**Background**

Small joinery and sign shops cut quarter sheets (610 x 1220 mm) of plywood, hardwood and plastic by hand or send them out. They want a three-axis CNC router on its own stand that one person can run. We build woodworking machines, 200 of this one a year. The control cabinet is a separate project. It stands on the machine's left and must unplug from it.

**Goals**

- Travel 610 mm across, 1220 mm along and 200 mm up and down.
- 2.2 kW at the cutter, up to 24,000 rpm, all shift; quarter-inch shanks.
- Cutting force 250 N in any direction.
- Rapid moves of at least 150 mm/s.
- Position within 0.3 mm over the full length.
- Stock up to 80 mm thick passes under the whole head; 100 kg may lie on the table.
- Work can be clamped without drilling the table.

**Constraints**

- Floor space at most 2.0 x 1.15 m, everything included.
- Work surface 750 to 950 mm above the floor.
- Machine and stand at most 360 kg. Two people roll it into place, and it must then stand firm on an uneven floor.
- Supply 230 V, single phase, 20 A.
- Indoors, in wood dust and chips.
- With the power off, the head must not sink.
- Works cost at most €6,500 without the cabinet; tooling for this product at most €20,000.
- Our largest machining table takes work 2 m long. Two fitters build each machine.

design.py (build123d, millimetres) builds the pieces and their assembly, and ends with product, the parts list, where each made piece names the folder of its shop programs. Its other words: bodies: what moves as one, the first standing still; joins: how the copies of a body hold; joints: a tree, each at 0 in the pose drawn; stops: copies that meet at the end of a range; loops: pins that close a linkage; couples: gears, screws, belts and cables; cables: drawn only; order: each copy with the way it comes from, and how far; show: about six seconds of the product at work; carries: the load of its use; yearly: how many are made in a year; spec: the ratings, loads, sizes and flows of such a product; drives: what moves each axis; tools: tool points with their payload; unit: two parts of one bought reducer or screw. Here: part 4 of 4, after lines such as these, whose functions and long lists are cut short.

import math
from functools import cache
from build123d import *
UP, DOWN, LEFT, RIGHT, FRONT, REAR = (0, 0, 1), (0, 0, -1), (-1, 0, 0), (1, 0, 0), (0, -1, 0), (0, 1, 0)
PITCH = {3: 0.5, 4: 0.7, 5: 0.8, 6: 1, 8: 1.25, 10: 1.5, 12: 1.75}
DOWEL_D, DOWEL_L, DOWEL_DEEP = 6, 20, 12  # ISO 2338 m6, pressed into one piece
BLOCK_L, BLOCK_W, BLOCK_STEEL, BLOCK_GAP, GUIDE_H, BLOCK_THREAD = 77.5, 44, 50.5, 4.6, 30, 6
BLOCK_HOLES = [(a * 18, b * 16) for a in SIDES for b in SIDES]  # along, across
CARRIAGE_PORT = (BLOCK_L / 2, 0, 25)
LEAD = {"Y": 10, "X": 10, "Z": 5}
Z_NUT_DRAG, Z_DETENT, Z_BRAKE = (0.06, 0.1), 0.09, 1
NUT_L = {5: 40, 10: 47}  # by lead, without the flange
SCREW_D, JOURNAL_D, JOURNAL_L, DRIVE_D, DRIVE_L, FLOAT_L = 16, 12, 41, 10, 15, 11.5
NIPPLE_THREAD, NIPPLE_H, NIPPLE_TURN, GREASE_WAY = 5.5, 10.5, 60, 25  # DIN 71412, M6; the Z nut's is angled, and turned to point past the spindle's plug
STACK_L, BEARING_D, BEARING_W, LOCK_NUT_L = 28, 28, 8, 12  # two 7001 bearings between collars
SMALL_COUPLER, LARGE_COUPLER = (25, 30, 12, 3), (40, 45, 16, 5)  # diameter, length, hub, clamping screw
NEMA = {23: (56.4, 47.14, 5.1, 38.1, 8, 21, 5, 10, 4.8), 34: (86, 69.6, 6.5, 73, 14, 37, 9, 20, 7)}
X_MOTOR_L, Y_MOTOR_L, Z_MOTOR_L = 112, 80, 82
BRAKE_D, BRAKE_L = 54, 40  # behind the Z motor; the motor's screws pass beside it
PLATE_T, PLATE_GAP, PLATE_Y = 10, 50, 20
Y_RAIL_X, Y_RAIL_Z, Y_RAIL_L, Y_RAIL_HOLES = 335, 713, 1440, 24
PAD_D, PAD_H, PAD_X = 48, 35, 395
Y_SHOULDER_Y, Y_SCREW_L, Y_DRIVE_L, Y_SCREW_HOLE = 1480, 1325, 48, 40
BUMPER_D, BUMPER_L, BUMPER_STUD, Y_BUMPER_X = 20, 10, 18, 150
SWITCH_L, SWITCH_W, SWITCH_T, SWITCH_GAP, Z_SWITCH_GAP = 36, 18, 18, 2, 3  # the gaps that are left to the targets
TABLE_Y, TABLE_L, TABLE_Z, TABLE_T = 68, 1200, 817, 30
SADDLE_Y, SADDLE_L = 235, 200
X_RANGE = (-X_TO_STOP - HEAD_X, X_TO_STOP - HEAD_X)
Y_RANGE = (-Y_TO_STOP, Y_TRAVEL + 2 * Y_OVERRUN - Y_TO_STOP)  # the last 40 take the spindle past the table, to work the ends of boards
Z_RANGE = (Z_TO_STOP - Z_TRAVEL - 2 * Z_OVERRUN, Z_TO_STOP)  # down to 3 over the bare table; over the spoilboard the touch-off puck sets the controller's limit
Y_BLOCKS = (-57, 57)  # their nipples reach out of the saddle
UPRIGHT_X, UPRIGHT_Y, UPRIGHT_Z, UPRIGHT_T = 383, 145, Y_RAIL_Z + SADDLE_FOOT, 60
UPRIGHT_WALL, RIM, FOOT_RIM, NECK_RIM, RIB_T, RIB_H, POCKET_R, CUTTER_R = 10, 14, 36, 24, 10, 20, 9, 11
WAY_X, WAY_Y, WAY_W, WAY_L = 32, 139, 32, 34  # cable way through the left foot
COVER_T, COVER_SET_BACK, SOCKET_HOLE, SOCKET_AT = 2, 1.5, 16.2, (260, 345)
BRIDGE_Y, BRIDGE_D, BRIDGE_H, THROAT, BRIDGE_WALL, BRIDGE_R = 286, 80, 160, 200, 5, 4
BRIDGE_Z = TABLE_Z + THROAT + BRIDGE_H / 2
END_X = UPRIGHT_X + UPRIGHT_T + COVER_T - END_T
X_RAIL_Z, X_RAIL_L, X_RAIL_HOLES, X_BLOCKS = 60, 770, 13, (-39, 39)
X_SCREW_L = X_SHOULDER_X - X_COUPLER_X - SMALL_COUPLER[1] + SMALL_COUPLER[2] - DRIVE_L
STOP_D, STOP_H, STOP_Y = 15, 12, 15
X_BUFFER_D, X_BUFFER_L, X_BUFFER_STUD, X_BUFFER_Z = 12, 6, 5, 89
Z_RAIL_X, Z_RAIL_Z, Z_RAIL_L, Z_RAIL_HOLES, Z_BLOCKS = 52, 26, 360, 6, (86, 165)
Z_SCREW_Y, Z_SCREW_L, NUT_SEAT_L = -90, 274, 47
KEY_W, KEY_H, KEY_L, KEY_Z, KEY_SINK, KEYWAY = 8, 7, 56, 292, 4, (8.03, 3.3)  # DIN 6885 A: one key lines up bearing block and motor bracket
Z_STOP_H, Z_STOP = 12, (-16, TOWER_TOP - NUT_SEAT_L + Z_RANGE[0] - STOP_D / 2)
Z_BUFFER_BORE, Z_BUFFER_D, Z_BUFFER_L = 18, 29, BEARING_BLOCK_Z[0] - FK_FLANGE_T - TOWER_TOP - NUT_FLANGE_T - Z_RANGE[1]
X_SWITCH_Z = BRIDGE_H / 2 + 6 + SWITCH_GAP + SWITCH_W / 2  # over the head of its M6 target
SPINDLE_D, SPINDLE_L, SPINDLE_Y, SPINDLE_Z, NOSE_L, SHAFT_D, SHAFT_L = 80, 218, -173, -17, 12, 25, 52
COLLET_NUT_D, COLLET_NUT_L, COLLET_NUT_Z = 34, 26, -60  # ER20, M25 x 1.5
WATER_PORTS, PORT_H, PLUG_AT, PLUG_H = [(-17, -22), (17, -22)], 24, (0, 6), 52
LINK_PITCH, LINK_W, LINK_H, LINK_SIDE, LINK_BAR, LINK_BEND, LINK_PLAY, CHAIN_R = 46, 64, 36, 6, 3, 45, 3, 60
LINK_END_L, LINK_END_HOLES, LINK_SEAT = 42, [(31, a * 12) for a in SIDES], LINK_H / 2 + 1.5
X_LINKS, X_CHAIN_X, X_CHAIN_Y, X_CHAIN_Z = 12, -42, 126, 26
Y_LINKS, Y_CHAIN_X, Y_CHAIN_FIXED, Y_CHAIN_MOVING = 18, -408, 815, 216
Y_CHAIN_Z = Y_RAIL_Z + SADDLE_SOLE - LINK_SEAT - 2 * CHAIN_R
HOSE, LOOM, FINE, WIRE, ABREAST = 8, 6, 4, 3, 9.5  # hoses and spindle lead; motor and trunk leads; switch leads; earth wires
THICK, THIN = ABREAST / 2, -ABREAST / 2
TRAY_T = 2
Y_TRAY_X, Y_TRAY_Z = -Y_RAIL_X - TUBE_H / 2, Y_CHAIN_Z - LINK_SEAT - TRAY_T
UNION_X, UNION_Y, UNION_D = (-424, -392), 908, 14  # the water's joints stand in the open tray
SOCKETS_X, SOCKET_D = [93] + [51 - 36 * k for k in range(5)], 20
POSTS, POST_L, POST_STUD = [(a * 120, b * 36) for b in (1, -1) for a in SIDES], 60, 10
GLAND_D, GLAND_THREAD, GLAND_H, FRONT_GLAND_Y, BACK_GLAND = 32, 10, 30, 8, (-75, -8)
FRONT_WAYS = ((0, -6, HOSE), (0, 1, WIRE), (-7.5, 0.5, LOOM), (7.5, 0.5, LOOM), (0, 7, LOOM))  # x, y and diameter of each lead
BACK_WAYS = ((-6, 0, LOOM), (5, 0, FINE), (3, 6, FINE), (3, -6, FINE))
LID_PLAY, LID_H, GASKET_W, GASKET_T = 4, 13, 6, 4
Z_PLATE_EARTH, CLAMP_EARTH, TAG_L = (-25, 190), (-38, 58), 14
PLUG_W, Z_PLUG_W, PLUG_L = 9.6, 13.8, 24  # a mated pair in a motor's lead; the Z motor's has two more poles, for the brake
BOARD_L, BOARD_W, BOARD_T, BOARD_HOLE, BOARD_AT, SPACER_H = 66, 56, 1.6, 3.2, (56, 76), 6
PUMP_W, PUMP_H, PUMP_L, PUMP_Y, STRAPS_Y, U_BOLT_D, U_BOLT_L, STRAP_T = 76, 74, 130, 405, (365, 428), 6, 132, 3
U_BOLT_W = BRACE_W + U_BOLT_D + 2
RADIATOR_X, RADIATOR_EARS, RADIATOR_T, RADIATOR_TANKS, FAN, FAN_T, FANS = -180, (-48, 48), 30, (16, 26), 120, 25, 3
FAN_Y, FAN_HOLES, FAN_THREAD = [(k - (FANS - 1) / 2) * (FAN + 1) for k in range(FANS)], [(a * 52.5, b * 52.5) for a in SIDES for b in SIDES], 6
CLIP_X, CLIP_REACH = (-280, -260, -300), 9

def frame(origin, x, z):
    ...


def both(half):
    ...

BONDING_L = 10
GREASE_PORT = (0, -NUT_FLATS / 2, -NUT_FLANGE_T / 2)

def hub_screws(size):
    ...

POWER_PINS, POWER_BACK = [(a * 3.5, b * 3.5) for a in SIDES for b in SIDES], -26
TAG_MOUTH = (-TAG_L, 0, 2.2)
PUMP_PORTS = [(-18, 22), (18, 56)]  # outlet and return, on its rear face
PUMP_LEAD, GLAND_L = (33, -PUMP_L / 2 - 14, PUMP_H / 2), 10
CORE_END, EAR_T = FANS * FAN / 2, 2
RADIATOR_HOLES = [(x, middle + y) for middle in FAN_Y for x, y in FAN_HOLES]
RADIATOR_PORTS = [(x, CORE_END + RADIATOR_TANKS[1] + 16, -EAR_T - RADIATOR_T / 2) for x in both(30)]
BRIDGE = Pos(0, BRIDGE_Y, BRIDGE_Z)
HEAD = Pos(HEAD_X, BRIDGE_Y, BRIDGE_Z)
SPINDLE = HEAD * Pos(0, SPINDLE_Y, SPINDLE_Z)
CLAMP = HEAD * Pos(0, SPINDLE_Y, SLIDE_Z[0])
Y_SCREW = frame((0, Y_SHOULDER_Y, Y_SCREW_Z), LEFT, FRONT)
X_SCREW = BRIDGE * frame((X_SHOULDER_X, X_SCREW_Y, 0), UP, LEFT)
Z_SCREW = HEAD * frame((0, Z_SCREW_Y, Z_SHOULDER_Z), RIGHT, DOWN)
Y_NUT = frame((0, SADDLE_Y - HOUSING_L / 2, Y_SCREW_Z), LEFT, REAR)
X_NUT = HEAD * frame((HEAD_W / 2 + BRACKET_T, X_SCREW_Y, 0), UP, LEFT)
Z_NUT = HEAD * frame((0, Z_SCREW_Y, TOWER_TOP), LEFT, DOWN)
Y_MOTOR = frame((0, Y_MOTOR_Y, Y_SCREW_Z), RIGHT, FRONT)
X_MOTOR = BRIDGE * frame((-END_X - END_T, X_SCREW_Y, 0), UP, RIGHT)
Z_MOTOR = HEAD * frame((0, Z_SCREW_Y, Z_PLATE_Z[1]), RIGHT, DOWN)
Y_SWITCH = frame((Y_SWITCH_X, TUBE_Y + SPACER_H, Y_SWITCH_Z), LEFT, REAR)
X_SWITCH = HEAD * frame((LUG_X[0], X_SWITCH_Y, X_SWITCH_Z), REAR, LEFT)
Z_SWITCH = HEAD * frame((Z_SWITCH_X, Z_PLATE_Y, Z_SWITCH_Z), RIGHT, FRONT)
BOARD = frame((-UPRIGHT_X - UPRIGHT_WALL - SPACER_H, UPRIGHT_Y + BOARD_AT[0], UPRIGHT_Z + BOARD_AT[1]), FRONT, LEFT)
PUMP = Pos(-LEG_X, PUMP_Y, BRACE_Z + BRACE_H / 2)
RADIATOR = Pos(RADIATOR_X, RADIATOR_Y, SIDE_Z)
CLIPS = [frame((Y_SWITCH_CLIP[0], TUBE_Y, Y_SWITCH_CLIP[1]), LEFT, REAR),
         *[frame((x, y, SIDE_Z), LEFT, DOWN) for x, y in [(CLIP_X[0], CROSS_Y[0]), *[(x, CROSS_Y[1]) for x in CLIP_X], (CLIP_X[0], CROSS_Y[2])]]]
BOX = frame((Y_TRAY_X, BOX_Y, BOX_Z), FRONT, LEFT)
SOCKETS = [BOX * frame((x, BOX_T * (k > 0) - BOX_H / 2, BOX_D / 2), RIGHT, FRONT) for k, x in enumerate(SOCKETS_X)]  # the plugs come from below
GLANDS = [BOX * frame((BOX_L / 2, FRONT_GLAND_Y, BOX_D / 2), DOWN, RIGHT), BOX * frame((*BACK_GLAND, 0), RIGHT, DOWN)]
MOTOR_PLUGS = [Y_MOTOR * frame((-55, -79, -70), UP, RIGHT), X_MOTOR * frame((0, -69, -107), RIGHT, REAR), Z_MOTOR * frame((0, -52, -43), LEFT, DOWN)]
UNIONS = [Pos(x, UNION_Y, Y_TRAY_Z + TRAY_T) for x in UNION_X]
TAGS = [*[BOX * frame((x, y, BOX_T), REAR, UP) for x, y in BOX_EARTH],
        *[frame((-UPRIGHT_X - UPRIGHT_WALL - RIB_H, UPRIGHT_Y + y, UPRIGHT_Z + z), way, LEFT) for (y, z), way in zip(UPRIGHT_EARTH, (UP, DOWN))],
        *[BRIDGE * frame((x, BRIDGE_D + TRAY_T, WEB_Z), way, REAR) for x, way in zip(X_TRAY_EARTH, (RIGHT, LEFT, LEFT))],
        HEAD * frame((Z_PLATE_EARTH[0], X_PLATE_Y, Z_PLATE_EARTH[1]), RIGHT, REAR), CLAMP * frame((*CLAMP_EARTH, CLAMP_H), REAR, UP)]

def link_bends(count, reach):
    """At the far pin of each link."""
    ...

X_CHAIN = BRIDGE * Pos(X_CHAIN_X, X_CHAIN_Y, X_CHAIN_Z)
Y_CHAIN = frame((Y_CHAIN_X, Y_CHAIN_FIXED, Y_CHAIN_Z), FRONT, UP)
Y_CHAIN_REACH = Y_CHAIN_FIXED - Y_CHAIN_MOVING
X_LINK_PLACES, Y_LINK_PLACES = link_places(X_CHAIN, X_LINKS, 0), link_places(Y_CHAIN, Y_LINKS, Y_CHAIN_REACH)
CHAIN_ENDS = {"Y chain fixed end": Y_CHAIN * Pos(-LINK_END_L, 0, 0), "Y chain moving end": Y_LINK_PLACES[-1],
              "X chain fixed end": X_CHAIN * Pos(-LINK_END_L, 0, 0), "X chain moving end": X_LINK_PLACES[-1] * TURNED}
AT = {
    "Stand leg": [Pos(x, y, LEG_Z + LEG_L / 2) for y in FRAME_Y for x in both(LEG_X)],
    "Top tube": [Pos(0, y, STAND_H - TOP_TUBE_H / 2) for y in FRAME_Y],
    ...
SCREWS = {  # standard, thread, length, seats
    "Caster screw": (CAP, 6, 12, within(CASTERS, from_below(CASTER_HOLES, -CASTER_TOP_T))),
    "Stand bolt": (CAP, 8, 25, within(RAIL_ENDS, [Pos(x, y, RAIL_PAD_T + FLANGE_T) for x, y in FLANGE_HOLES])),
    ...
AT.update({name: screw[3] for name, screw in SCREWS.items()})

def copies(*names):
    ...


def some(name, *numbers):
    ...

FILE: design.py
def made(material, finish, *names):
    return {name: {"folder": name.lower().replace(" ", "_"), "material": material, "finish": finish} for name in names}


def bought(what, material, finish, grams=None, threads=None, **words):
    piece = {"bought": what, "material": material, "finish": finish, "grams": grams, "threads": threads, **words}
    return {word: value for word, value in piece.items() if value}


def thread(male, d, pitch, z0, z1, places=((0, 0),)):
    return [{"male": male, "d": d, "pitch": pitch, "from": [x, y, z0], "to": [x, y, z1]} for x, y in places]


def grease_thread(port, inward):
    return [{"male": False, "d": 6, "pitch": PITCH[6], "from": list(port), "to": list(Vector(port) + Vector(inward) * (NIPPLE_THREAD + 2))}]


def guide(axis, length):
    unit = f"profile rail 20, {length} long, with two standard carriages"
    tapped = thread(False, 5, PITCH[5], GUIDE_H, GUIDE_H - BLOCK_THREAD, BLOCK_HOLES) + grease_thread(CARRIAGE_PORT, LEFT)
    return {f"{axis} rail": bought(unit, "bearing steel 100Cr6", "blackened steel" if axis == "Y" else "steel", round(2.21 * length)),
            f"{axis} rail carriage": bought(unit, "bearing steel 100Cr6", "#8d9094 paint", 300, tapped)}


def ball_screw(axis, length, nut="nut"):
    unit = f"ball screw 16 x {LEAD[axis]}, C7, thread {length:.0f} long, ends machined, with {nut}"
    return {f"{axis} ball screw": bought(unit, "hardened shaft steel", "steel", round(1.5 * length + 45), thread(True, JOURNAL_D, 1, 1 - STACK_L, -JOURNAL_L)),
            f"{axis} ball nut": bought(unit, "bearing steel 100Cr6", "steel", 100 + 3 * NUT_L[LEAD[axis]], grease_thread(GREASE_PORT, REAR))}


def stepper(axis, unit, cap_finish, caps, stator, rotor):
    return {f"{axis} motor caps": bought(unit, "aluminium A380", cap_finish, caps), f"{axis} motor stator": bought(unit, "steel", BLACK, stator),
            f"{axis} motor rotor": bought(unit, "steel", "steel", rotor)}


def support(unit, housing, outer, inner, grams):
    return {housing: bought(unit, "steel C45", "blackened steel", grams), outer: bought(unit, "bearing steel 100Cr6", "steel"), inner: bought(unit, "bearing steel 100Cr6", "steel")}


def coupler(unit, size, hubs, spider):
    m = size[3]
    tapped = [{"male": False, "d": m, "pitch": PITCH[m], "from": [x, 0.5, z], "to": [x, size[0] / 2, z]} for x, _, z in hub_screws(size)]
    return {hubs: bought(unit, "aluminium 6061-T6", "aluminium", threads=tapped), spider: bought(unit, "TPU", "#b0305a plastic")}


WHITE, BLUE, BLACK = "#f1f0ea paint", "#0a4694 paint", "#141414 paint"
CASTER_UNIT = "levelling caster GD-60F, plate 73 x 73, 250 kg"
Z_MOTOR_UNIT = f"stepper motor NEMA 23, 56 x {Z_MOTOR_L + BRAKE_L}, 2.5 N m, 4.2 A, detent {Z_DETENT} N m, with power-off brake {Z_BRAKE} N m, 24 V 10 W, on one lead"
SPINDLE_UNIT = "spindle motor 80 mm, water-cooled, 2.2 kW 220 V 8 A 400 Hz, 24000 rpm, ER20"

PIECES = {
    **made("mild steel S235", WHITE, "Stand leg", "Top tube", "Bottom tube", "Leg cap", "Caster plate", "Rail pad", "Rail flange", "Stand rail",
           "Front plate", "Inner plate", "Motor plate", "Side tube", "Table tube", "Centre tube", "Cross tube", "Foot angle", "Support seat", "Plate tie"),
    **made("mild steel S235", "zinc steel", "Nut bar", "Chain bracket"),
    **made("steel DC01", BLUE, "End trim"),
    **made("steel DC01", WHITE, "Motor hood"),
    **made("steel DC01", BLACK, "X tray", "Y tray", "Socket lid"),
    **made("steel DC01", "zinc steel", "Striker"),
    **made("aluminium 6063-T6", "aluminium", "Centre plank", "Edge plank", "Bridge", "Spindle clamp"),
    **made("aluminium 6063-T6", BLUE, "Left saddle", "Right saddle"),
    **made("aluminium 6061-T6", "aluminium", "Levelling strip", "Cross beam", "Nut housing", "Left upright", "Right upright", "Motor end plate",
           "Bearing end plate", "X plate", "X nut bracket", "Stop lug", "Z plate", "Z bearing block", "Z motor bracket", "Z slide"),
    **made("aluminium 5052-H32", "aluminium", "Table cap"),
    **made("aluminium 5052-H32", BLUE, "Upright cover"),
    **made("MDF", "MDF", "Spoilboard strip", "Left spoilboard strip", "Right spoilboard strip"),
    **made("FR4", "green", "Junction board"),
    **made("mild steel S235", WHITE, "Rail bar"),
    **made("steel DC01", BLACK, "Socket box"),
    **{name: {"bought": f"{standard} M{m}x{length}", "finish": "zinc steel"} for name, (standard, m, length, _) in SCREWS.items()},
    **guide("Y", Y_RAIL_L), **guide("X", X_RAIL_L), **guide("Z", Z_RAIL_L),
    **ball_screw("Y", Y_SCREW_L), **ball_screw("X", X_SCREW_L), **ball_screw("Z", Z_SCREW_L, f"preloaded nut, drag {Z_NUT_DRAG[0]} to {Z_NUT_DRAG[1]} N m"),
    **stepper("Y", "stepper motor NEMA 34, 86 x 80, 4.5 N m, 5.5 A", BLACK, 500, 1300, 600),
    **stepper("X", "stepper motor NEMA 23, 56 x 112, 3 N m, 4.2 A", BLACK, 130, 990, 580),
    **stepper("Z", Z_MOTOR_UNIT, "aluminium", 130, 680, 390),
    "Z motor brake": bought(Z_MOTOR_UNIT, "steel", BLACK, 500),
    **support("screw support BK12 with two 7001 angular-contact bearings", "Y fixed block", "Y outer rings", "Y inner rings", 330),
    **support("screw support BF12 with a 6000 ball bearing", "Y floating block", "Y floating outer ring", "Y floating inner ring", 250),
    **support("screw support FK12 with two 7001 angular-contact bearings", "Flange housing", "Flange outer rings", "Flange inner rings", 170),
    **coupler("jaw coupler 40 x 45, clamping hubs, bores 10 and 14", LARGE_COUPLER, "Y coupler hubs", "Y coupler spider"),
    **coupler("jaw coupler 25 x 30, clamping hubs, bores 10 and 8", SMALL_COUPLER, "Coupler hubs", "Coupler spider"),
    "Lock nut": bought("bearing lock nut M12 x 1 with set screw", "steel C45", "blackened steel", threads=thread(False, JOURNAL_D, 1, 0, LOCK_NUT_L)),
    "Circlip": bought("external circlip DIN 471, 10 x 1", "spring steel", "blackened steel", flexible=True),
    "Spindle body": bought(SPINDLE_UNIT, "stainless steel 304", "polished stainless steel", 3650),
    "Spindle nose": bought(SPINDLE_UNIT, "aluminium 6061-T6", BLACK, 130),
    "Spindle shaft": bought(SPINDLE_UNIT, "alloy steel 42CrMo4", "steel", 1550, thread(True, SHAFT_D, 1.5, -SHAFT_L, 22 - SHAFT_L)),
    "Collet": bought("collet ER20, 1/4 inch", "spring steel", "steel"),
    "Collet nut": bought("collet nut ER20 A, M25 x 1.5", "alloy steel 42CrMo4", "blackened steel", threads=thread(False, SHAFT_D, 1.5, COLLET_NUT_Z + 3, COLLET_NUT_Z + COLLET_NUT_L)),
    "Caster body": bought(CASTER_UNIT, "aluminium A380", "#e6e3d8 paint", 680),
    "Caster thumb wheel": bought(CASTER_UNIT, "PA6", "#c0281e plastic"),
    "Caster foot": bought(CASTER_UNIT, "steel", BLACK, 140),
    "Rubber pad": bought(f"machine pad {PAD_D} x {PAD_H}, rubber 90 Shore A", "rubber NBR", "black rubber"),
    "Foot washer": {"bought": "ISO7089 M10"},
    "Bridge washer": {"bought": "ISO7089 M12"},
    "Bridge spring washer": bought("spring washer DIN 127 M12", "spring steel", "zinc steel"),
    **{name: {"bought": f"ISO2338 {DOWEL_D}x{DOWEL_L}"} for name in ("Upright dowel", "Z plate dowel", "Bridge dowel")},
    "Key": bought(f"parallel key DIN 6885 A, {KEY_W} x {KEY_H} x {KEY_L}", "steel C45", "steel"),
    "Tie spacer": bought(f"spacer sleeve 9 x 14 x {PLATE_GAP}", "steel", "zinc steel"),
    "Slot nut": bought("T-slot nut for profile, slot 8, M5", "steel", "zinc steel", 14, thread(False, 5, PITCH[5], 1.2, -6.4)),
    "Y bumper": bought(f"urethane buffer {BUMPER_D} x {BUMPER_L}, 90 Shore A, with steel stud M6 x {BUMPER_STUD}", "TPU", "black rubber", 12, thread(True, 6, PITCH[6], 0, -BUMPER_STUD)),
    "X buffer": bought(f"urethane buffer {X_BUFFER_D} x {X_BUFFER_L}, 90 Shore A, with steel stud M4 x {X_BUFFER_STUD}", "TPU", "black rubber", 2, thread(True, 4, PITCH[4], 0, -X_BUFFER_STUD)),
    "Z buffer": bought(f"urethane buffer ring {Z_BUFFER_BORE} x {Z_BUFFER_D} x {Z_BUFFER_L}, 90 Shore A", "TPU", "black plastic"),
    **{name: bought(f"spacer sleeve 6.4 x {STOP_D} x {high}", "steel", "zinc steel") for name, high in (("Stop sleeve", STOP_H), ("Z stop sleeve", Z_STOP_H))},
    **{name: bought("grease nipple M6, DIN 71412 A, straight", "zinc steel", "zinc steel", 3.1, thread(True, 6, PITCH[6], -NIPPLE_THREAD, 0))
       for name in ("Grease nipple", "Y carriage nipple", "X carriage nipple", "Z carriage nipple")},
    "Angled nipple": bought("grease nipple M6, DIN 71412 B, 45 degrees", "zinc steel", "zinc steel", 6.1, thread(True, 6, PITCH[6], -NIPPLE_THREAD, 0)),
    "Home switch": bought(f"inductive proximity switch, block {SWITCH_W} x {SWITCH_T} x {SWITCH_L}, 5 mm, NPN, 24 V 10 mA", "PBT-GF30", "#e2b912 plastic", 22),
    **{name: bought("drag chain link 30 x 52, R 60, with snap-off outer bar", "PA6-GF30", "black plastic") for name in ("X chain link", "Y chain link")},
    **{name: bought(f"drag chain {name.split()[2]} end bracket 30 x 52 with cable clamp", "PA6-GF30", "black plastic") for name in CHAIN_ENDS},
    **{f"{use} socket": bought(f"panel socket GX20, {pins} pins, 250 V {amps} A", "zinc", "nickel", 19, thread(True, SOCKET_D, 1, 0, 13))
       for use, pins, amps in (("Motor", 5, 7), ("Z motor", 6, 5), ("Auxiliary", 7, 5), ("Signal", 8, 5))},
    "Spindle socket": bought("panel socket RD24, 3 + PE with leading earth, screw terminals, 400 V 16 A, IP67", "PBT-GF30", "black plastic", 25, thread(True, SOCKET_D, 1, 0, -10)),
    **{name: bought(f"cable gland M32 x 1.5 with a seal for {len(ways)} leads", "PA6", "black plastic", 35, thread(True, GLAND_D, 1.5, 0, -GLAND_THREAD))
       for name, ways in (("Front gland", FRONT_WAYS), ("Back gland", BACK_WAYS))},
    "Gland nut": bought("lock nut M32 x 1.5", "PA6", "black plastic", threads=thread(False, GLAND_D, 1.5, 0, 5)),
    "Lid post": bought(f"hexagon standoff M5 x {POST_L}, male and female", "steel", "zinc steel", threads=thread(True, 5, PITCH[5], 0, -POST_STUD) + thread(False, 5, PITCH[5], POST_L, POST_L - 10)),
    "Post nut": {"bought": "ISO7040 M5"},
    "Lid gasket": bought(f"self-adhesive EPDM foam tape {GASKET_W} x {GASKET_T}", "foam", "black rubber"),
    **{name: bought(f"button screw M5 x {BONDING_L} with toothed flange", "steel", "zinc steel", threads=thread(True, 5, PITCH[5], 0, -BONDING_L)) for name in ("Lid screw", "Y tray screw")},
    "Motor plug": bought("in-line connector pair, 4 poles, keyed and latched, 9 A", "PA6", "white plastic", 6),
    "Z motor plug": bought("in-line connector pair, 6 poles, keyed and latched, 9 A", "PA6", "white plastic", 8),
    "Socket nut": bought("panel nut M20 x 1", "brass C360", "nickel", threads=thread(False, SOCKET_D, 1, 0, 2)),
    "Puck socket": bought("panel socket M12 A-coded, 4 poles, 60 V 4 A", "PA6", "black plastic", threads=thread(True, 16, 1.5, 0, -15)),
    "Puck socket nut": bought("panel nut M16 x 1.5", "brass C360", "nickel", threads=thread(False, 16, 1.5, 0, 3)),
    "Grommet": bought("rubber grommet for a 16 hole in 2 mm sheet", "rubber EPDM", "black rubber"),
    "Hose union": bought("push-in bulkhead elbow for 8 mm hose", "brass C360", "nickel", threads=thread(True, UNION_D, 1, 0, -18)),
    "Union nut": bought("panel nut M14 x 1", "brass C360", "nickel", threads=thread(False, UNION_D, 1, 0, 4)),
    "Earth tag": bought("earthing ring terminal M4 with a toothed ring, for 1.5 mm2", "phosphor bronze", "tin"),
    "Earth pin": bought("earth pin 6 mm with a groove for a latching lead socket, on a stud M6 with a toothed collar", "brass C360", "nickel", threads=thread(True, 6, PITCH[6], 0, -7)),
    "Tray nut": {"bought": "ISO10511 M4"},
    "Fine lead clip": bought("nylon P-clip for 4 mm cable", "PA6", "black plastic"),
    "Motor lead clip": bought("nylon P-clip for 6 mm cable", "PA6", "black plastic"),
    **{name: bought(f"nylon spacer 3.2 x 6 x {SPACER_H}", "PA6", "white plastic") for name in ("Board spacer", "Switch spacer")},
    "Coolant pump": bought("coolant pump with 0.6 l tank, 24 V 15 W, 4 m head, with speed signal and thermistor", "PP", "black plastic", 1100),
    "U-bolt": bought(f"square U-bolt M6, {U_BOLT_W} x {U_BOLT_L}", "steel", "zinc steel", threads=thread(True, 6, PITCH[6], -U_BOLT_L, 35 - U_BOLT_L, [(x, 0) for x in both(U_BOLT_W / 2)])),
    "U-bolt plate": bought(f"U-bolt backing plate M6 x {U_BOLT_W}", "steel", "zinc steel"),
    "U-bolt nut": {"bought": "ISO7040 M6"},
    "Radiator": bought("radiator 360 mm with bleed screw", "aluminium 3003-H14", BLACK, 750, thread(False, 3, PITCH[3], -EAR_T - RADIATOR_T, FAN_THREAD - EAR_T - RADIATOR_T, RADIATOR_HOLES)),
    "Radiator fan": bought(f"fan {FAN} x {FAN_T}, 24 V 3 W, with finger guard and through plug", "PBT-GF30", "black plastic", 130),
}

# ---- What moves as one
X_CHAIN_BODIES, Y_CHAIN_BODIES = ([f"{axis} link {k + 1}" for k in range(count)] for axis, count in (("x", X_LINKS), ("y", Y_LINKS)))
EARTHING = ("Earth tag", "Earth screw")

BODIES = {
    "frame": copies("Stand leg"),
    "gantry": copies("Y rail carriage", "Y carriage nipple", "Y ball nut", "Y nut screw", "Nut housing", "Housing screw", "Cross beam", "Beam screw", "Left saddle", "Right saddle",
                     "Saddle screw", "Left upright", "Right upright", "Upright dowel", "Upright bolt", "Upright cover", "Cover screw", "Grommet", "Bridge", "Nut bar", "Bridge dowel",
                     "Neck screw", "Motor end plate", "Bearing end plate", "Bridge washer", "Bridge spring washer", "Bridge bolt", "End plate screw", "X rail",
                     "X rail screw", "X flange screw", "X motor caps", "X motor stator", "X motor screw", "Stop sleeve", "Stop screw", "Target screw", "X tray", "X tray screw",
                     "X chain fixed end", "Y chain moving end", "Puck socket", "Puck socket nut", "Junction board", "Board spacer", "Board screw")
    + ["Flange housing-1", "Flange outer rings-1", "Striker-1", "Grease nipple-1", "Motor plug-2"] + some("Striker screw", 1, 2) + some("Moving end screw", 1, 2)
    + some("Fixed end screw", 3, 4) + some("Tray nut", 3, 4) + [copy for name in EARTHING for copy in some(name, 4, 5, 6, 7, 8)],
    "carriage": copies("X rail carriage", "X carriage nipple", "X plate", "X plate screw", "X nut bracket", "Nut bracket screw", "X ball nut", "X nut screw", "Stop lug", "Lug screw",
                       "X buffer", "Z plate", "Z plate dowel", "Z plate screw", "Z plate tie", "Shoe screw", "Z rail", "Z rail screw", "Z stop sleeve", "Z stop screw", "Key",
                       "Z bearing block", "Bearing block screw", "Z flange screw", "Z motor bracket", "Motor bracket screw", "Z motor caps", "Z motor stator", "Z motor brake", "Z motor screw",
                       "Chain bracket", "Chain bracket screw", "X chain moving end", "Switch screw")
    + ["Flange housing-2", "Flange outer rings-2", "Grease nipple-2", "Z motor plug-1"] + some("Home switch", 2, 3) + some("Moving end screw", 3, 4) + [f"{name}-9" for name in EARTHING],
    "slide": copies("Z rail carriage", "Z carriage nipple", "Z slide", "Slide screw", "Z ball nut", "Z nut screw", "Angled nipple", "Z buffer", "Spindle clamp", "Clamp screw",
                    "Pinch screw", "Spindle body", "Spindle nose")
    + ["Striker-2"] + some("Striker screw", 3, 4) + [f"{name}-10" for name in EARTHING],
    "spindle": copies("Spindle shaft", "Collet", "Collet nut"),
    # Screw, coupler and rotor turn as one: the spider's give is left out
    "y screw": copies("Y ball screw", "Y inner rings", "Y floating inner ring", "Circlip", "Y coupler hubs", "Y coupler spider", "Y coupler screw", "Y motor rotor") + ["Lock nut-1"],
    "x screw": ["X ball screw-1", "Flange inner rings-1", "Lock nut-2", "Coupler hubs-1", "Coupler spider-1", "X motor rotor-1"] + some("Coupler screw", 1, 2),
    "z screw": ["Z ball screw-1", "Flange inner rings-2", "Lock nut-3", "Coupler hubs-2", "Coupler spider-2", "Z motor rotor-1"] + some("Coupler screw", 3, 4),
    **{body: [link] for body, link in zip(X_CHAIN_BODIES + Y_CHAIN_BODIES, copies("X chain link", "Y chain link"))},
}

JOINS = [
    *[[f"Stand leg-{k}", f"{other}-{k}", "weld"] for k in (1, 2, 3, 4) for other in ("Caster plate", "Leg cap", "Rail pad")],
    *[[f"Stand leg-{k}", f"{tube}-{(k + 1) // 2}", "weld"] for k in (1, 2, 3, 4) for tube in ("Top tube", "Bottom tube")],
    *[[f"Caster plate-{k}", f"Bottom tube-{(k + 1) // 2}", "weld"] for k in (1, 2, 3, 4)],
    *[[f"Rail flange-{k}", f"Stand rail-{2 - k % 2}", "weld"] for k in (1, 2, 3, 4)],
    *[[tube, plate, "weld"] for tube in copies("Side tube", "Table tube", "Centre tube") for plate in copies("Inner plate")],
    *[[cross, side, "weld"] for cross in copies("Cross tube") for side in copies("Side tube")],
    *[[seat, "Centre tube-1", "weld"] for seat in copies("Support seat")],
    *[[bar, side, "weld"] for bar, side in zip(copies("Rail bar"), copies("Side tube"))],
    *[[between, plate, "weld"] for between in some("Foot angle", 1, 2) + some("Plate tie", 1, 2, 3, 4) for plate in ("Front plate-1", "Inner plate-1")],
    *[[between, plate, "weld"] for between in some("Foot angle", 3, 4) + some("Plate tie", 5, 6, 7, 8) for plate in ("Motor plate-1", "Inner plate-2")],
    # Dowels and bearing rings are driven on with a transition fit; blind holes, lock nuts and the circlip keep them there
    *[[dowel, f"{side} upright-1", "press"] for dowel, side in zip(copies("Upright dowel"), ("Left", "Left", "Right", "Right"))],
    *[[dowel, f"{piece}-1", "press"] for piece in ("Z plate", "Bridge") for dowel in copies(f"{piece} dowel")],
    *[[rings, f"{axis} ball screw-1", "press"] for rings, axis in zip(copies("Y inner rings", "Y floating inner ring", "Flange inner rings"), "YYXZ")],
    *[[hubs, f"{axis} {shaft}-1", "clamp"] for hubs, axis in zip(copies("Y coupler hubs", "Coupler hubs"), "YXZ") for shaft in ("ball screw", "motor rotor")],
    ["Spindle clamp-1", "Spindle body-1", "clamp"],
    ["Circlip-1", "Y ball screw-1", "snap"],
    ["Z buffer-1", "Z ball nut-1", "rests"],
    ["Grommet-1", "Upright cover-1", "snap"],
    ["Lid gasket-1", "Socket lid-1", "glue"],
]


def xyz(v):
    return [round(c, 3) for c in Vector(v)]


def joint(name, kind, on, moves, place, axis, **words):
    return {"name": name, "type": kind, "on": on, "moves": moves, "at": xyz(place.position), "axis": list(axis), **words}


def chain_joints(on, bodies, places, axis, reach, first_play=LINK_PLAY):
    """The links hang in a row from the moving end. Pegs in slots give the range."""
    return [joint(link, "hinge", before, link, place, axis, limp=True, range=[round(-(first_play if before == on else LINK_PLAY) - bend, 2), round(LINK_BEND + LINK_PLAY - bend, 2)])
            for before, link, place, bend in zip(bodies[1:] + [on], bodies, places[1:], link_bends(len(bodies), reach))][::-1]


JOINTS = [
    joint("y", "slide", "frame", "gantry", Y_NUT, REAR, range=list(Y_RANGE)),
    joint("x", "slide", "gantry", "carriage", X_NUT, RIGHT, range=list(X_RANGE)),
    joint("z", "slide", "carriage", "slide", Z_NUT, UP, range=list(Z_RANGE)),
    joint("spindle", "hinge", "slide", "spindle", SPINDLE, DOWN),
    joint("y screw", "hinge", "frame", "y screw", Y_SCREW, REAR),
    joint("x screw", "hinge", "gantry", "x screw", X_SCREW, RIGHT),
    joint("z screw", "hinge", "carriage", "z screw", Z_SCREW, UP),
    *chain_joints("carriage", X_CHAIN_BODIES, X_LINK_PLACES, REAR, 0),
    *chain_joints("gantry", Y_CHAIN_BODIES, Y_LINK_PLACES, RIGHT, Y_CHAIN_REACH, first_play=1.5),  # there the first link meets the saddle
]

# ---- Drives. Thrust = 2 pi x torque x 0.9 / lead; above its knee a stepper's torque falls as its speed rises.
FEED, HOLDING_TORQUE, KNEE_RPM, SPINDLE_RPM, SPINDLE_WATTS = 169, {"Y": 4.5, "X": 3, "Z": 2.5}, 340, 24000, 2200
THRUST = {axis: 2 * math.pi * torque * 0.9 / (LEAD[axis] / 1000) for axis, torque in HOLDING_TORQUE.items()}
SPINDLE_TORQUE = SPINDLE_WATTS / (SPINDLE_RPM * math.pi / 30)

DRAG = {"Y": 0, "X": 0, "Z": THRUST["Z"] * Z_NUT_DRAG[1] / HOLDING_TORQUE["Z"]}
DRIVES = [{"joint": axis.lower(), "by": copies(f"{axis} motor stator", f"{axis} motor rotor"), "rated": round(thrust * KNEE_RPM / (60 * FEED / LEAD[axis]) - DRAG[axis]),
           "peak": round(thrust - DRAG[axis]), "speed": FEED} for axis, thrust in THRUST.items()]
DRIVES.append({"joint": "spindle", "by": copies("Spindle body", "Spindle shaft"), "rated": round(SPINDLE_TORQUE, 2), "peak": round(1.5 * SPINDLE_TORQUE, 2), "speed": 6 * SPINDLE_RPM})


# ---- Leads and hoses. In the loom they lie three abreast, the thick ones over the thin ones

def run(body, place, *points):
    """Points of one lead in a place's own sizes: (x, y, z), or (x, y, z, heading)."""
    return [(body, (place * Pos(p[:3])).position, Rot(place.orientation) * Pos(p[3]) if len(p) > 3 else None) for p in points]


def station(body, place, at, heading, across):
    """A place on the loom: its x is the heading, and its y runs across the leads."""
    return (body, place * frame(at, heading, Vector(heading).cross(Vector(across))))


def strand(stations, across, layer):
    return [point for body, place in stations for point in run(body, place, (0, across, layer, RIGHT))]


def cable(d, finish, *runs):
    return {"d": d, "finish": finish, "through": [[body, xyz(at), *([xyz(way.position)] if way else [])] for points in runs for body, at, way in points]}


def chain_stations(on, to, bodies, places, fixed):
    links = [(body, place * Pos(LINK_PITCH / 2, 0, 0)) for body, place in zip(bodies, places)]
    return [(on, CHAIN_ENDS[fixed] * Pos(2, 0, 0)), *links, (to, places[-1] * Pos(LINK_END_L, 0, 0))]


LEFT_UPRIGHT = AT["Left upright"][0]
WINDOW_U, WINDOW_V = BRIDGE_Y + X_CHAIN_Y - UPRIGHT_Y, BRIDGE_Z + X_CHAIN_Z - UPRIGHT_Z
Y_LOOM = chain_stations("frame", "gantry", Y_CHAIN_BODIES, Y_LINK_PLACES, "Y chain fixed end") + [
    station("gantry", LEFT_UPRIGHT, (-WAY_X, WAY_Y, z), UP, RIGHT) for z in (-14, FOOT_RIM)]
TWIST = [station("gantry", LEFT_UPRIGHT, (-40, 140, 105), (0, 0.2, 1), (0, 1, -0.2))]
X_LOOM = [station("gantry", LEFT_UPRIGHT, *place) for place in (
    ((-40, 165, 172), (0, 0.6, 0.8), (0, 0.8, -0.6)), ((-40, 228, 228), (0, 1, 0.9), (0, 0.9, -1)), ((-33, WINDOW_U, 292), UP, REAR),
    ((-32, WINDOW_U, WINDOW_V - 25), UP, REAR), ((-7, WINDOW_U, WINDOW_V), RIGHT, REAR), ((150, WINDOW_U, WINDOW_V - 9), RIGHT, REAR))
] + chain_stations("gantry", "carriage", X_CHAIN_BODIES, X_LINK_PLACES, "X chain fixed end")
# The loop over the head hangs free and is 140 longer than the lowest slide needs. It is drawn through fixed points
ARCH = [("carriage", (-128, 70, 235), (-0.1, -0.66, 0.75)), ("carriage", (-112, 0, 310), (0.3, -0.72, 0.62)),
        ("carriage", (-76, -82, 362), (0.5, -0.85, 0.1)), ("slide", (-35, -148, 348), (0.45, -0.5, -0.75)), ("slide", (-14, -166, 312), (0.15, -0.25, -1))]
RISE = [station("carriage", HEAD, (-118, X_CHAIN_Y - 12, 178), (-0.45, -0.4, 0.8), (-0.54, 0.85, 0))]
WRAP_D, WRAP_LAY, WIRE_LAY, WIRE_BESIDE = 19, 4.7, 7.2, 14
PLUG_BACK, TRUNK_PLUG, HOME_PLUGS, PUCK_PLUG = -13.5, (0, -17), [(-17, 18), (0, 18)], (16, 18)
UNION_PORT = (0, -18, Y_CHAIN_Z - Y_TRAY_Z - TRAY_T + 5, FRONT)
AT_UNIONS = Pos(Y_CHAIN_X, UNION_Y, Y_CHAIN_Z)


def over_head(turn, lay=WRAP_LAY):
    """One of the leads in the spiral wrap."""
    stations = [station(body, HEAD, at, heading, Vector(heading).cross(Vector(-1, -0.7, 0)).cross(Vector(heading))) for body, at, heading in ARCH]
    return strand(stations, lay * math.cos(math.radians(turn)), lay * math.sin(math.radians(turn)))


def thick_lead(across, turn):
    return strand(Y_LOOM + TWIST + X_LOOM + RISE, across, THICK) + over_head(turn)


def from_socket(number, x=0, y=0):
    return run("frame", SOCKETS[number], (x, y, PLUG_BACK if number else POWER_BACK, DOWN))


def from_board(plug):
    return run("gantry", BOARD, (*plug, BOARD_T, UP), (plug[0] - 4, plug[1] + 17, 19, (-0.4, 1, 0)))


def through_gland(number, way):
    x, y, _ = (FRONT_WAYS, BACK_WAYS)[number][way]
    return run("frame", GLANDS[number], (x, y, -GLAND_THREAD, UP), (x, y, GLAND_H, UP))


def at_pump(port, heading):
    return run("frame", PUMP, (PUMP_PORTS[port][0], PUMP_L / 2 + 14, PUMP_PORTS[port][1], heading))


def from_pump(across):
    """Its hoses and lead rise as one bundle; the ties are not drawn"""
    return run("frame", PUMP, *[(10 + across, y, z) for y, z in ((145, 115), (190, 185), (230, 240))])


def at_tag(body, number, heading):
    return run(body, TAGS[number], (*TAG_MOUTH, heading))


def through_clip(number, d, heading):
    return run("frame", CLIPS[number], *[(CLIP_REACH, y * heading[1], d / 2 + 1.2, heading) for y in both(5)])


def into_plug(body, number):
    return run(body, MOTOR_PLUGS[number], (0, 0, -PLUG_L / 2, UP))


def pigtail(body, number, motor, frame_size, length):
    outlet = (0, -NEMA[frame_size][0] / 2 - 3, NEMA[frame_size][7] / 2 - length, REAR)
    return cable(LOOM, BLACK_LEAD, run(body, MOTOR_PLUGS[number], (0, 0, PLUG_L / 2, UP)), run(body, motor, outlet))


def into_switch(body, switch):
    return run(body, switch, (SWITCH_L / 2 + 6, 0, SWITCH_T / 2, LEFT))


def into_fan(fan):
    return run("frame", fan, (-FAN / 2, FAN / 4, -FAN_T / 2, RIGHT))


def into_port(port):
    return run("slide", SPINDLE, (*port, SPINDLE_L + PORT_H + 25, DOWN), (*port, SPINDLE_L + PORT_H, DOWN))


BLACK_LEAD, RED_HOSE, EARTH_WIRE = "black rubber", "#a01820 plastic", "#6a9a20 plastic"
CABLES = [
    # Spindle lead, 4 x 1.5 mm2 screened
    cable(HOSE, BLACK_LEAD, from_socket(0), run("frame", GLANDS[0], (*FRONT_WAYS[0][:2], -GLAND_THREAD - 6, UP)), through_gland(0, 0), run("frame", AT_UNIONS, (0, 8, 8, FRONT)), thick_lead(0, 90), run("slide", SPINDLE, (*PLUG_AT, SPINDLE_L + PLUG_H, DOWN))),
    # Earth wires, 1.5 mm2, each on a screw of its own: socket to frame, the spindle lead's core to frame, frame to gantry, gantry to X tray, tray to spindle clamp and to Z plate
    cable(WIRE, EARTH_WIRE, from_socket(0, *POWER_PINS[0]), at_tag("frame", 0, RIGHT)),
    cable(WIRE, EARTH_WIRE, run("frame", GLANDS[0], (*FRONT_WAYS[0][:2], -GLAND_THREAD, DOWN)), run("frame", BOX, (85, 2, 12, LEFT)), at_tag("frame", 1, RIGHT)),
    cable(WIRE, EARTH_WIRE, at_tag("frame", 2, LEFT), run("frame", BOX, (45, 7, 18, RIGHT)), through_gland(0, 1), run("frame", AT_UNIONS, (36, 0, 4, FRONT)), strand(Y_LOOM, WIRE_BESIDE, 0),
          run("gantry", LEFT_UPRIGHT, (-31, 122, 54)), at_tag("gantry", 3, RIGHT)),
    cable(WIRE, EARTH_WIRE, at_tag("gantry", 4, LEFT), strand(X_LOOM[:5], -WIRE_BESIDE, 0), at_tag("gantry", 5, RIGHT)),
    cable(WIRE, EARTH_WIRE, at_tag("gantry", 6, LEFT), strand(X_LOOM[6:] + RISE, -WIRE_BESIDE, 0), over_head(150, WIRE_LAY),
          run("slide", CLAMP, (-33, 30, 235), (CLAMP_EARTH[0], 28, 110, DOWN)), at_tag("slide", 9, RIGHT)),
    cable(WIRE, EARTH_WIRE, at_tag("gantry", 7, LEFT), strand(X_LOOM[6:], -ABREAST, THIN - (LOOM - WIRE) / 2), run("carriage", HEAD, (-96, 96, 154, FRONT), (-80, -5, 180)), at_tag("carriage", 8, RIGHT)),
    # Coolant to the spindle and back, and the spiral wrap over the head
    cable(HOSE, RED_HOSE, run("frame", UNIONS[0], UNION_PORT), thick_lead(-ABREAST, 210), into_port(WATER_PORTS[0])),
    cable(HOSE, RED_HOSE, run("frame", UNIONS[1], UNION_PORT), thick_lead(ABREAST, 330), into_port(WATER_PORTS[1])),
    cable(WRAP_D, "black plastic", *[run(body, HEAD, (*at, heading)) for body, at, heading in ARCH]),
    # Pump to the first union; second union to the radiator; radiator to the tank
    cable(HOSE, BLACK_LEAD, at_pump(0, REAR), from_pump(-HOSE), run("frame", UNIONS[0], (30, -175, -38), (6, -45, -68), (0, 0, -18, UP))),

    cable(HOSE, BLACK_LEAD, run("frame", UNIONS[1], (0, 0, -18, DOWN), (45, 8, -58, RIGHT), (150, 10, 10)), run("frame", RADIATOR, (*RADIATOR_PORTS[0], FRONT))),
    cable(HOSE, BLACK_LEAD, run("frame", RADIATOR, (*RADIATOR_PORTS[1], REAR), (20, 275, -70, DOWN), (-60, 200, -140), (-150, 90, -150)), from_pump(0)[::-1], at_pump(1, FRONT)),
    # X motor, 4 x 0.75 mm2, Z motor with its brake, 6 x 0.5 mm2, and Y motor, 4 x 0.75 mm2, each to a plug beside its motor
    cable(LOOM, BLACK_LEAD, from_socket(1), through_gland(0, 2), run("frame", AT_UNIONS, (-4, 8, -3, FRONT)), strand(Y_LOOM, -ABREAST, THIN),
          run("gantry", LEFT_UPRIGHT, (-54, 114, 105), (-55, 150, 190), (-54, 235, 255), (-44, SOCKET_AT[0], SOCKET_AT[1] - 20, UP), (-64, *SOCKET_AT, LEFT), (-135, 250, 358)),
          into_plug("gantry", 1)),
    cable(LOOM, BLACK_LEAD, from_socket(2), run("frame", BOX, (60, 6, 23, RIGHT)), through_gland(0, 3), run("frame", AT_UNIONS, (31, 0, -3, FRONT)), strand(Y_LOOM + TWIST + X_LOOM, ABREAST, THIN),
          run("carriage", HEAD, (-96, 122, 180), (-70, 40, 250), (-10, -28, 325)), into_plug("carriage", 2)),
    cable(LOOM, BLACK_LEAD, from_socket(5), through_gland(1, 0), through_clip(5, LOOM, REAR), run("frame", Y_MOTOR, (-190, -82, 70), (-140, -80, -45)), into_plug("frame", 0)),
    pigtail("frame", 0, Y_MOTOR, 34, Y_MOTOR_L), pigtail("gantry", 1, X_MOTOR, 23, X_MOTOR_L), pigtail("carriage", 2, Z_MOTOR, 23, Z_MOTOR_L),
    # Signal trunk, 6 x 0.25 mm2, to the junction board; from there the X and Z switches and the puck's socket
    cable(LOOM, BLACK_LEAD, from_socket(3), run("frame", BOX, (30, 15, 30, RIGHT)), through_gland(0, 4), run("frame", AT_UNIONS, (4, 8, -3, FRONT)), strand(Y_LOOM, 0, THIN),
          run("gantry", LEFT_UPRIGHT, (-41, 104, 64, (-0.1, -1, 0.1))), run("gantry", BOARD, (TRUNK_PLUG[0] - 22, TRUNK_PLUG[1], 25, RIGHT), (*TRUNK_PLUG, BOARD_T, DOWN))),
    cable(FINE, BLACK_LEAD, from_board(HOME_PLUGS[0]), strand(X_LOOM, 1, THIN), run("carriage", HEAD, (-98, 150, 150), (-101, 174, 128, DOWN), (-103, 140, X_SWITCH_Z)), into_switch("carriage", X_SWITCH)),
    cable(FINE, BLACK_LEAD, from_board(HOME_PLUGS[1]), strand(X_LOOM, -4.5, THIN),
          run("carriage", HEAD, (-92, 100, 160, FRONT), (-40, 45, 150), (50, 0, 160), (92, -32, 188), (92, -62, 222)), into_switch("carriage", Z_SWITCH)),
    cable(FINE, BLACK_LEAD, from_board(PUCK_PLUG), strand(X_LOOM[:5], -10, THIN),
          run("gantry", BRIDGE, (-280, BRIDGE_D + 8, 12, RIGHT), (330, BRIDGE_D + 8, 12, RIGHT), (UPRIGHT_X + 5, X_CHAIN_Y - 8, 20, (1, 0.2, 0)), (UPRIGHT_X + 26, X_CHAIN_Y - 7, -4, DOWN)),
          run("gantry", AT["Puck socket"][0], (0, 0, -19, UP))),
    # Y switch, fans and pump, from the auxiliary socket
    cable(FINE, BLACK_LEAD, from_socket(4, 2.6, 0), through_gland(1, 1), run("frame", RADIATOR, (-112, 560, -16, FRONT)), through_clip(2, FINE, FRONT), through_clip(1, FINE, FRONT),
          run("frame", Y_SWITCH, (96, -92, 24, DOWN)), through_clip(0, FINE, REAR), run("frame", Y_SWITCH, (82, -22, -2.8), (50, -2, 7)), into_switch("frame", Y_SWITCH)),
    cable(FINE, BLACK_LEAD, from_socket(4, -1.3, 2.3), through_gland(1, 2), run("frame", RADIATOR, (-100, 560, -24, FRONT)), through_clip(3, FINE, FRONT),
          into_fan(AT["Radiator fan"][-1])),
    *[cable(FINE, BLACK_LEAD, run("frame", before, (-FAN / 2, -FAN / 4, -FAN_T / 2, LEFT), (-FAN / 2 - 20, -FAN / 2, -FAN_T / 2, FRONT)), into_fan(fan))
      for fan, before in zip(AT["Radiator fan"], AT["Radiator fan"][1:])],
    cable(FINE, BLACK_LEAD, from_socket(4, -1.3, -2.3), through_gland(1, 3), run("frame", RADIATOR, (-122, 560, -24, FRONT)), through_clip(4, FINE, FRONT),
          run("frame", PUMP, (70, 365, 370), (48, 295, 300)), from_pump(LOOM)[::-1],
          run("frame", PUMP, (52, 85, 68), (64, 20, 45), (64, -50, PUMP_H / 2, FRONT), (PUMP_LEAD[0] - GLAND_L / 2, *PUMP_LEAD[1:], LEFT))),
]


# ---- Order of assembly
def put(what, way=UP, travel=100, **words):
    return [{"put": what, "from": list(way), "travel": travel, **words}]


def lead_in(what, *moves):
    return [{"put": what, "path": [list(move) for move in moves]}]


def group(name, *steps):
    return [{"group": name, "steps": [step for several in steps for step in several]}]


def fit(name, *numbers, travel=None, **words):
    """Screws, washers and nuts come along their own axes: one step for each direction."""
    ways = {}
    for k in numbers or range(1, len(AT[name]) + 1):
        ways.setdefault(tuple(round(c) for c in AT[name][k - 1].z_axis.direction), []).append(f"{name}-{k}")
    return [step for way, what in ways.items() for step in put(what, way, travel or 40 + (SCREWS[name][2] if name in SCREWS else 0), **words)]


def end_frame(name, k, inward):
    pair = (2 * k - 1, 2 * k)
    return group(name, put(some("Bottom tube", k)), put(some("Stand leg", pair[0]), LEFT), put(some("Stand leg", pair[1]), RIGHT), put(some("Top tube", k)),
                 put(some("Leg cap", *pair)), put(some("Caster plate", *pair), DOWN), put(some("Rail pad", *pair), inward),
                 *[put([f"Caster {part}-{n}" for part in ("body", "thumb wheel", "foot")], DOWN) for n in pair], fit("Caster screw", *range(8 * k - 7, 8 * k + 1), travel=100))


def motor(axis, way, coupling, k):
    """The coupler is clamped to the motor on the bench, and to the screw in the machine."""
    bench = group(f"{axis} motor", put(copies(*[name for part in ("caps", "stator", "rotor", "brake") if (name := f"{axis} motor {part}") in AT])),
                  put([f"{coupling} hubs-{k}", f"{coupling} spider-{k}"], [-c for c in way]), fit(f"{coupling} screw", 2 * k))
    return bench + put([f"@{axis} motor"], way) + fit(f"{axis} motor screw", travel=140) + fit(f"{coupling} screw", 2 * k - 1, travel=90) + put(["Z motor plug-1"] if axis == "Z" else some("Motor plug", "YX".index(axis) + 1), way)


def flange_unit(k, way):
    return put([f"Flange {part}-{k}" for part in ("housing", "outer rings", "inner rings")], way)


def earthing(*numbers, travel=None):
    return [step for name in EARTHING for step in fit(name, *numbers, travel=travel)]


def chain(axis):
    """The links are clipped together on the bench and laid in as one chain"""
    return [{"put": [link], "in_place": "wound"} for link in copies(f"{axis} chain link")]


COVERED = [k + 1 for k, at in enumerate(AT["Y rail screw"]) if any(abs(at.position.Y - SADDLE_Y - y) < BLOCK_L / 2 + 5 for y in Y_BLOCKS)]

RUN_DOWN = {copy: [0, 0, -Z_RANGE[0]] for copy in copies("Z plate", "Z plate dowel", "Z rail", "Z rail screw")}  # the slide at the foot of its rails
INTO_BOX = (-100, 0, 0)

# The base is welded, stress-relieved and then milled in one clamping, its levelling strips screwed on. Stand and base are coated before any bought part goes on.
# Rails are pressed against their shoulders, and the second row of carriages is screwed tight last, on its rail.
ORDER = [
    *end_frame("front frame", 1, REAR), *end_frame("rear frame", 2, FRONT),
    *[step for k, side in ((1, "left"), (2, "right")) for step in group(f"{side} rail", put(some("Stand rail", k)), put(some("Rail flange", k), FRONT), put(some("Rail flange", k + 2), REAR))],
    *put(["@front frame"]), *put(["@left rail"], REAR), *put(["@right rail"], REAR), *put(["@rear frame"], REAR), *fit("Stand bolt"), *put(copies("Rubber pad")),
    *[step for k in (1, 2) for step in group(f"y guide {k}", put(some("Y rail", k) + some("Y rail carriage", 2 * k - 1, 2 * k)))],
    *group("y drive", put(copies("Y ball screw", "Y ball nut")), put(copies("Nut housing"), REAR, Y_SCREW_L + 100), fit("Y nut screw", travel=120), fit("Grease nipple", 1),
           put(copies("Y fixed block", "Y outer rings", "Y inner rings"), REAR), put(["Lock nut-1"], REAR),
           put(copies("Y floating block", "Y floating outer ring", "Y floating inner ring"), FRONT), put(copies("Circlip"), FRONT)),
    *group("beam", put(copies("Cross beam")), put(["Striker-1"]), fit("Striker screw", 1, 2)),
    *group("base", put(["Inner plate-1"]), put(copies("Side tube", "Table tube", "Centre tube"), REAR), put(copies("Cross tube", "Support seat"), DOWN), put(["Inner plate-2"], REAR),
           put(copies("Rail bar")), put(copies("Foot angle", "Plate tie"), UP, 160), put(copies("Front plate"), FRONT), put(copies("Motor plate"), REAR),
           put(copies("Tie spacer"), UP, 160), fit("Tie screw"),
           fit("Y bumper"), fit("Switch spacer"), fit("Home switch", 1), fit("Y switch screw"), put(["@y guide 1"]), put(["@y guide 2"]),
           fit("Y rail screw", *[k + 1 for k in range(2 * Y_RAIL_HOLES) if k + 1 not in COVERED]),
           fit("Y rail screw", *COVERED, aside={carriage: [0, 400, 0] for carriage in copies("Y rail carriage")}),
           *[lead_in(some("Y carriage nipple", *pair), (0, 15 * way, 0), (0, 0, 120)) for pair, way in (((1, 3), -1), ((2, 4), 1))],
           lead_in(["@y drive"], (0, -32, 0), (0, 0, -3), (105, 0, 0), (0, 0, 150)), fit("Support screw"),
           motor("Y", REAR, "Y coupler", 1), put(copies("Motor hood")), fit("Hood screw", travel=170),
           put(copies("Left saddle", "Right saddle"), UP, 120), fit("Saddle screw"), put(["@beam"], DOWN), fit("Beam screw"), fit("Housing screw"),
           put(copies("End trim"), UP, 150), fit("Trim screw", travel=80), put(copies("Radiator"), DOWN), fit("Radiator screw"),
           put(copies("Radiator fan"), DOWN), fit("Fan screw"),
           fit("Fine lead clip"), fit("Motor lead clip"), fit("Clip screw")),
    *put(["@base"]), *fit("Foot washer"), *fit("Foot bolt"),
    *put(copies("Levelling strip")), *fit("Strip screw"), *put(copies("Centre plank")), *put(["Edge plank-1"], LEFT), *put(["Edge plank-2"], RIGHT), *fit("Plank screw"),
    *fit("Table cap"), *fit("Table cap screw"),
    *put(copies("Slot nut"), REAR, TABLE_L), *put(copies("Spoilboard strip", "Left spoilboard strip", "Right spoilboard strip")), *fit("Spoilboard screw"),
    *[step for side, pins in (("Left", (1, 2)), ("Right", (3, 4))) for step in group(f"{side} side", put(copies(f"{side} upright")), put(some("Upright dowel", *pins), DOWN, 30)) + put([f"@{side} side"])],
    *fit("Upright bolt", travel=140),
    *put(copies("Y chain moving end"), DOWN), *fit("Moving end screw", 1, 2),
    *group("bridge", put(copies("Bridge")), put(copies("Nut bar"), RIGHT, 2 * END_X), put(copies("X rail"), FRONT), fit("X rail screw"),
           put(copies("X rail carriage"), RIGHT, 500), fit("X carriage nipple"), fit("Stop sleeve"), fit("Stop screw"), fit("Target screw"), fit("Bridge dowel")),
    *put(["@bridge"], UP, 200), *fit("Neck screw", travel=110),
    *put(copies("X plate"), FRONT), *fit("X plate screw"), *put(copies("Stop lug"), REAR), *fit("Lug screw", travel=140), *fit("X buffer"), *fit("Home switch", 2), *fit("Switch screw", 1, 2),
    *put(copies("X nut bracket"), RIGHT), *fit("Nut bracket screw"), *put(copies("X ball screw", "X ball nut"), RIGHT, 900), *fit("X nut screw"), *fit("Grease nipple", 2),
    *put(copies("Bearing end plate"), RIGHT), *put(copies("Motor end plate"), LEFT), *fit("Bridge washer"), *fit("Bridge spring washer"), *fit("Bridge bolt"), *fit("End plate screw"),
    *flange_unit(1, RIGHT), *fit("X flange screw"), *put(["Lock nut-2"], RIGHT), *motor("X", LEFT, "Coupler", 1),
    *group("z guide", put(copies("Z plate")), fit("Z plate dowel"), put(copies("Z rail"), FRONT), fit("Z rail screw"), put(copies("Z rail carriage"), UP, 330), fit("Z carriage nipple"),
           put(copies("Z slide"), FRONT), fit("Slide screw"), put(copies("Spindle clamp"), FRONT), fit("Clamp screw", travel=70, aside=RUN_DOWN),
           put(["Striker-2"], FRONT), fit("Striker screw", 3, 4), earthing(9, 10), fit("Shoe screw"), fit("Key")),
    *put(["@z guide"], FRONT), *fit("Z plate screw"), *fit("Z plate tie"), *fit("Z stop sleeve"), *fit("Z stop screw"), *fit("Home switch", 3), *fit("Switch screw", 3, 4),
    *group("z nut", put(copies("Z ball screw", "Z ball nut")), fit("Angled nipple")), *put(["@z nut"], UP, 380), *fit("Z nut screw", travel=130), *put(copies("Z buffer")),
    *group("z bearing", put(copies("Z bearing block")), flange_unit(2, DOWN), fit("Z flange screw")),
    *put(["@z bearing"]), *fit("Bearing block screw"), *put(["Lock nut-3"]),
    *put(copies("Z motor bracket")), *fit("Motor bracket screw"), *motor("Z", UP, "Coupler", 2),
    *put(copies("Spindle body", "Spindle nose", "Spindle shaft"), UP, 200), *fit("Pinch screw"), *put(copies("Collet"), DOWN, 50), *put(copies("Collet nut"), DOWN, 50),
    *put(copies("X tray"), REAR), *fit("X tray screw", travel=100), *earthing(6, 7, 8, travel=100), *put(copies("X chain fixed end")), *fit("Fixed end screw", 3, 4, travel=80), *fit("Tray nut", 3, 4),
    *put(copies("Chain bracket"), REAR), *fit("Chain bracket screw"), *put(copies("X chain moving end")), *fit("Moving end screw", 3, 4), *chain("X"),
    *group("y tray", put(copies("Y tray")), fit("Hose union", travel=160), put(copies("Union nut"), DOWN),
           put(copies("Y chain fixed end"), UP, 150), fit("Fixed end screw", 1, 2, travel=150), fit("Tray nut", 1, 2)),
    *put(["@y tray"], DOWN, 160), *fit("Y tray screw", travel=100), *chain("Y"),
    *group("box", put(copies("Socket box")), lead_in(copies("Motor socket", "Z motor socket", "Signal socket", "Auxiliary socket"), (0, 0, 25), INTO_BOX), fit("Socket nut", 2, 3, 4, 5, 6),
           fit("Spindle socket"), lead_in(["Socket nut-1"], (0, 0, 35), INTO_BOX), fit("Front gland"), lead_in(["Gland nut-1"], (0, 12, 0), INTO_BOX), fit("Back gland"), fit("Gland nut", 2, travel=80),
           fit("Lid post", 3, 4, travel=80), fit("Post nut")),
    *put(["@box"], LEFT), *fit("Lid post", 1, 2, travel=80), *earthing(1, 2, 3, travel=80), *fit("Earth pin", travel=80),
    *group("lid", put(copies("Socket lid")), put(copies("Lid gasket"), RIGHT)), *put(["@lid"], LEFT), *fit("Lid screw"),
    *put(copies("Coolant pump")), *put(copies("U-bolt"), UP, 150), *put(copies("U-bolt plate"), DOWN, 40), *fit("U-bolt nut"),
    *fit("Board spacer", travel=70), *fit("Junction board", travel=70), *fit("Board screw", travel=70), *earthing(4, 5),
    *put(["Upright cover-1"], LEFT), *put(["Grommet-1"], LEFT),
    *group("right cover", put(["Upright cover-2"]), fit("Puck socket"), fit("Puck socket nut")), *put(["@right cover"], RIGHT), *fit("Cover screw"),
]

TOOL_PATH = [(0, 0, 0), (-160, 130, -150), (160, 130, -150), (160, 480, -150), (20, 620, 0)]


def chain_pose(bodies, drawn, reach):
    """The first and the last link follow from the two ends."""
    bends = list(zip(bodies, link_bends(len(bodies), drawn), link_bends(len(bodies), reach)))
    return {link: round(now - was, 3) for link, was, now in bends[1:-1]}


def show():
    steps = []
    for start, end in zip(TOOL_PATH, TOOL_PATH[1:]):
        longest = max(abs(b - a) for a, b in zip(start, end))
        count = math.ceil(longest / (LINK_PITCH / 2))
        for k in range(1, count + 1):
            x, y, z = (round(a + (b - a) * k / count, 2) for a, b in zip(start, end))
            move = {"x": x, "y": y, "z": z, "spindle": 200 * (len(steps) + 1), **chain_pose(X_CHAIN_BODIES, 0, x), **chain_pose(Y_CHAIN_BODIES, Y_CHAIN_REACH, Y_CHAIN_REACH - y)}
            steps.append({"move": move, "seconds": math.ceil(1000 * longest / count / FEED) / 1000, "steady": True})
    return steps


product = {
    "name": "CNC router with stand",
    "yearly": 200,
    "pieces": PIECES,
    "bodies": BODIES,
    "joins": JOINS,
    "joints": JOINTS,
    "stops": [{"joint": "y", "at": Y_RANGE[0], "between": ["Cross beam-1", "Y bumper-1"]}, {"joint": "y", "at": Y_RANGE[1], "between": ["Cross beam-1", "Y bumper-3"]},
              {"joint": "x", "at": X_RANGE[0], "between": ["X buffer-1", "Stop sleeve-1"]}, {"joint": "x", "at": X_RANGE[1], "between": ["X buffer-2", "Stop sleeve-2"]},
              {"joint": "z", "at": Z_RANGE[0], "between": ["Z slide-1", "Z stop sleeve-1"]}, {"joint": "z", "at": Z_RANGE[1], "between": ["Z buffer-1", "Flange housing-2"]}],
    "loops": [{"between": [X_CHAIN_BODIES[0], "gantry"], "at": xyz(X_CHAIN.position), "axis": list(REAR)},
              {"between": [Y_CHAIN_BODIES[0], "frame"], "at": xyz(Y_CHAIN.position), "axis": list(RIGHT)}],
    "couples": [{"follows": f"{axis.lower()} screw", "drive": axis.lower(), "ratio": -360 / lead, "between": copies(f"{axis} ball screw", f"{axis} ball nut"), "unit": True}
                for axis, lead in LEAD.items()],
    "drives": DRIVES,
    "tools": [{"on": "Collet nut-1", "at": xyz((SPINDLE * Pos(0, 0, COLLET_NUT_Z)).position), "payload_kg": 2}],
    # The control box is a cabinet of its own and is left out. On 230 V it takes 10 A in usual cuts, and 3.3 kW, 16 A, with the spindle at its rating: cord, inlet, breaker and contactor are for 20 A.
    # The emergency stop drops the contactor ahead of the inverter and the 48 V supply, and cuts the Z brake's 24 V; its break contacts then short the Z motor's windings, which brakes the slide.
    # 220 V three-phase, 8 A and 12 A at peak, from the inverter: spindle socket (16 A), spindle lead, spindle. The inverter trips on overload and earth fault.
    # Earth, from the spindle socket's leading pin to the frame, and again by the box's own earth lead on the earth pin; from the frame to the spindle's housing by the lead's fourth core,
    # and by wires to the left upright, the X tray with the bridge, the Z plate and the spindle clamp. The socket box lies under three tags; its lid and the Y tray are bonded by their screws.
    # 48 V, 10 A fuse, through three stepper drivers: motor socket 1, plug 2, X motor, 4.2 A; Z motor socket and plug, Z motor, 4.2 A; motor socket 2, plug 1, Y motor, 5.5 A. No encoders.
    # The Z motor socket's other two pins bring 24 V, 0.42 A, from the supply below to the brake, which lets go only while the Z driver holds.
    # 24 V, 2 A fuse: signal socket, trunk, junction board, and from it the X and Z home switches (10 mA each) and the touch-off puck, each to an input of the motion board.
    # 24 V, same supply: auxiliary socket, Y home switch (10 mA, to its input), the radiator's three fans, plugged one to the next (0.38 A), and coolant pump (0.63 A), both on with the spindle.
    # The pump's speed signal and thermistor go back by its lead to two inputs, which stop the spindle if the pump stands or the water passes 45 C.
    # Each rail's socket has its own number of pins, and so has the Z motor's. A lead of several cores is drawn as one, and hoses and wrap as cables
    "cables": CABLES,
    "order": ORDER,
    "show": show(),
    "carries": [{"on": copies("Spoilboard strip"), "newtons": 1000}],
    "spec": {
        "grams": 280000,  # an estimate for machine and stand, without the control box
        "volts": 230, "watts": 3300,
        # The coolant's way through the two unions; the rest of the loop lies in hoses and bought units
        "flows": [{"of": "water", "bar": 0.4, "bore": 5, "in": xyz((union * Pos(0, 0, -16)).position), "out": xyz((union * Pos(0, -16, UNION_PORT[2])).position)} for union in UNIONS],
        "loads": [{"on": "Collet nut-1", "newtons": 250, "way": list(RIGHT)}],
    },
}
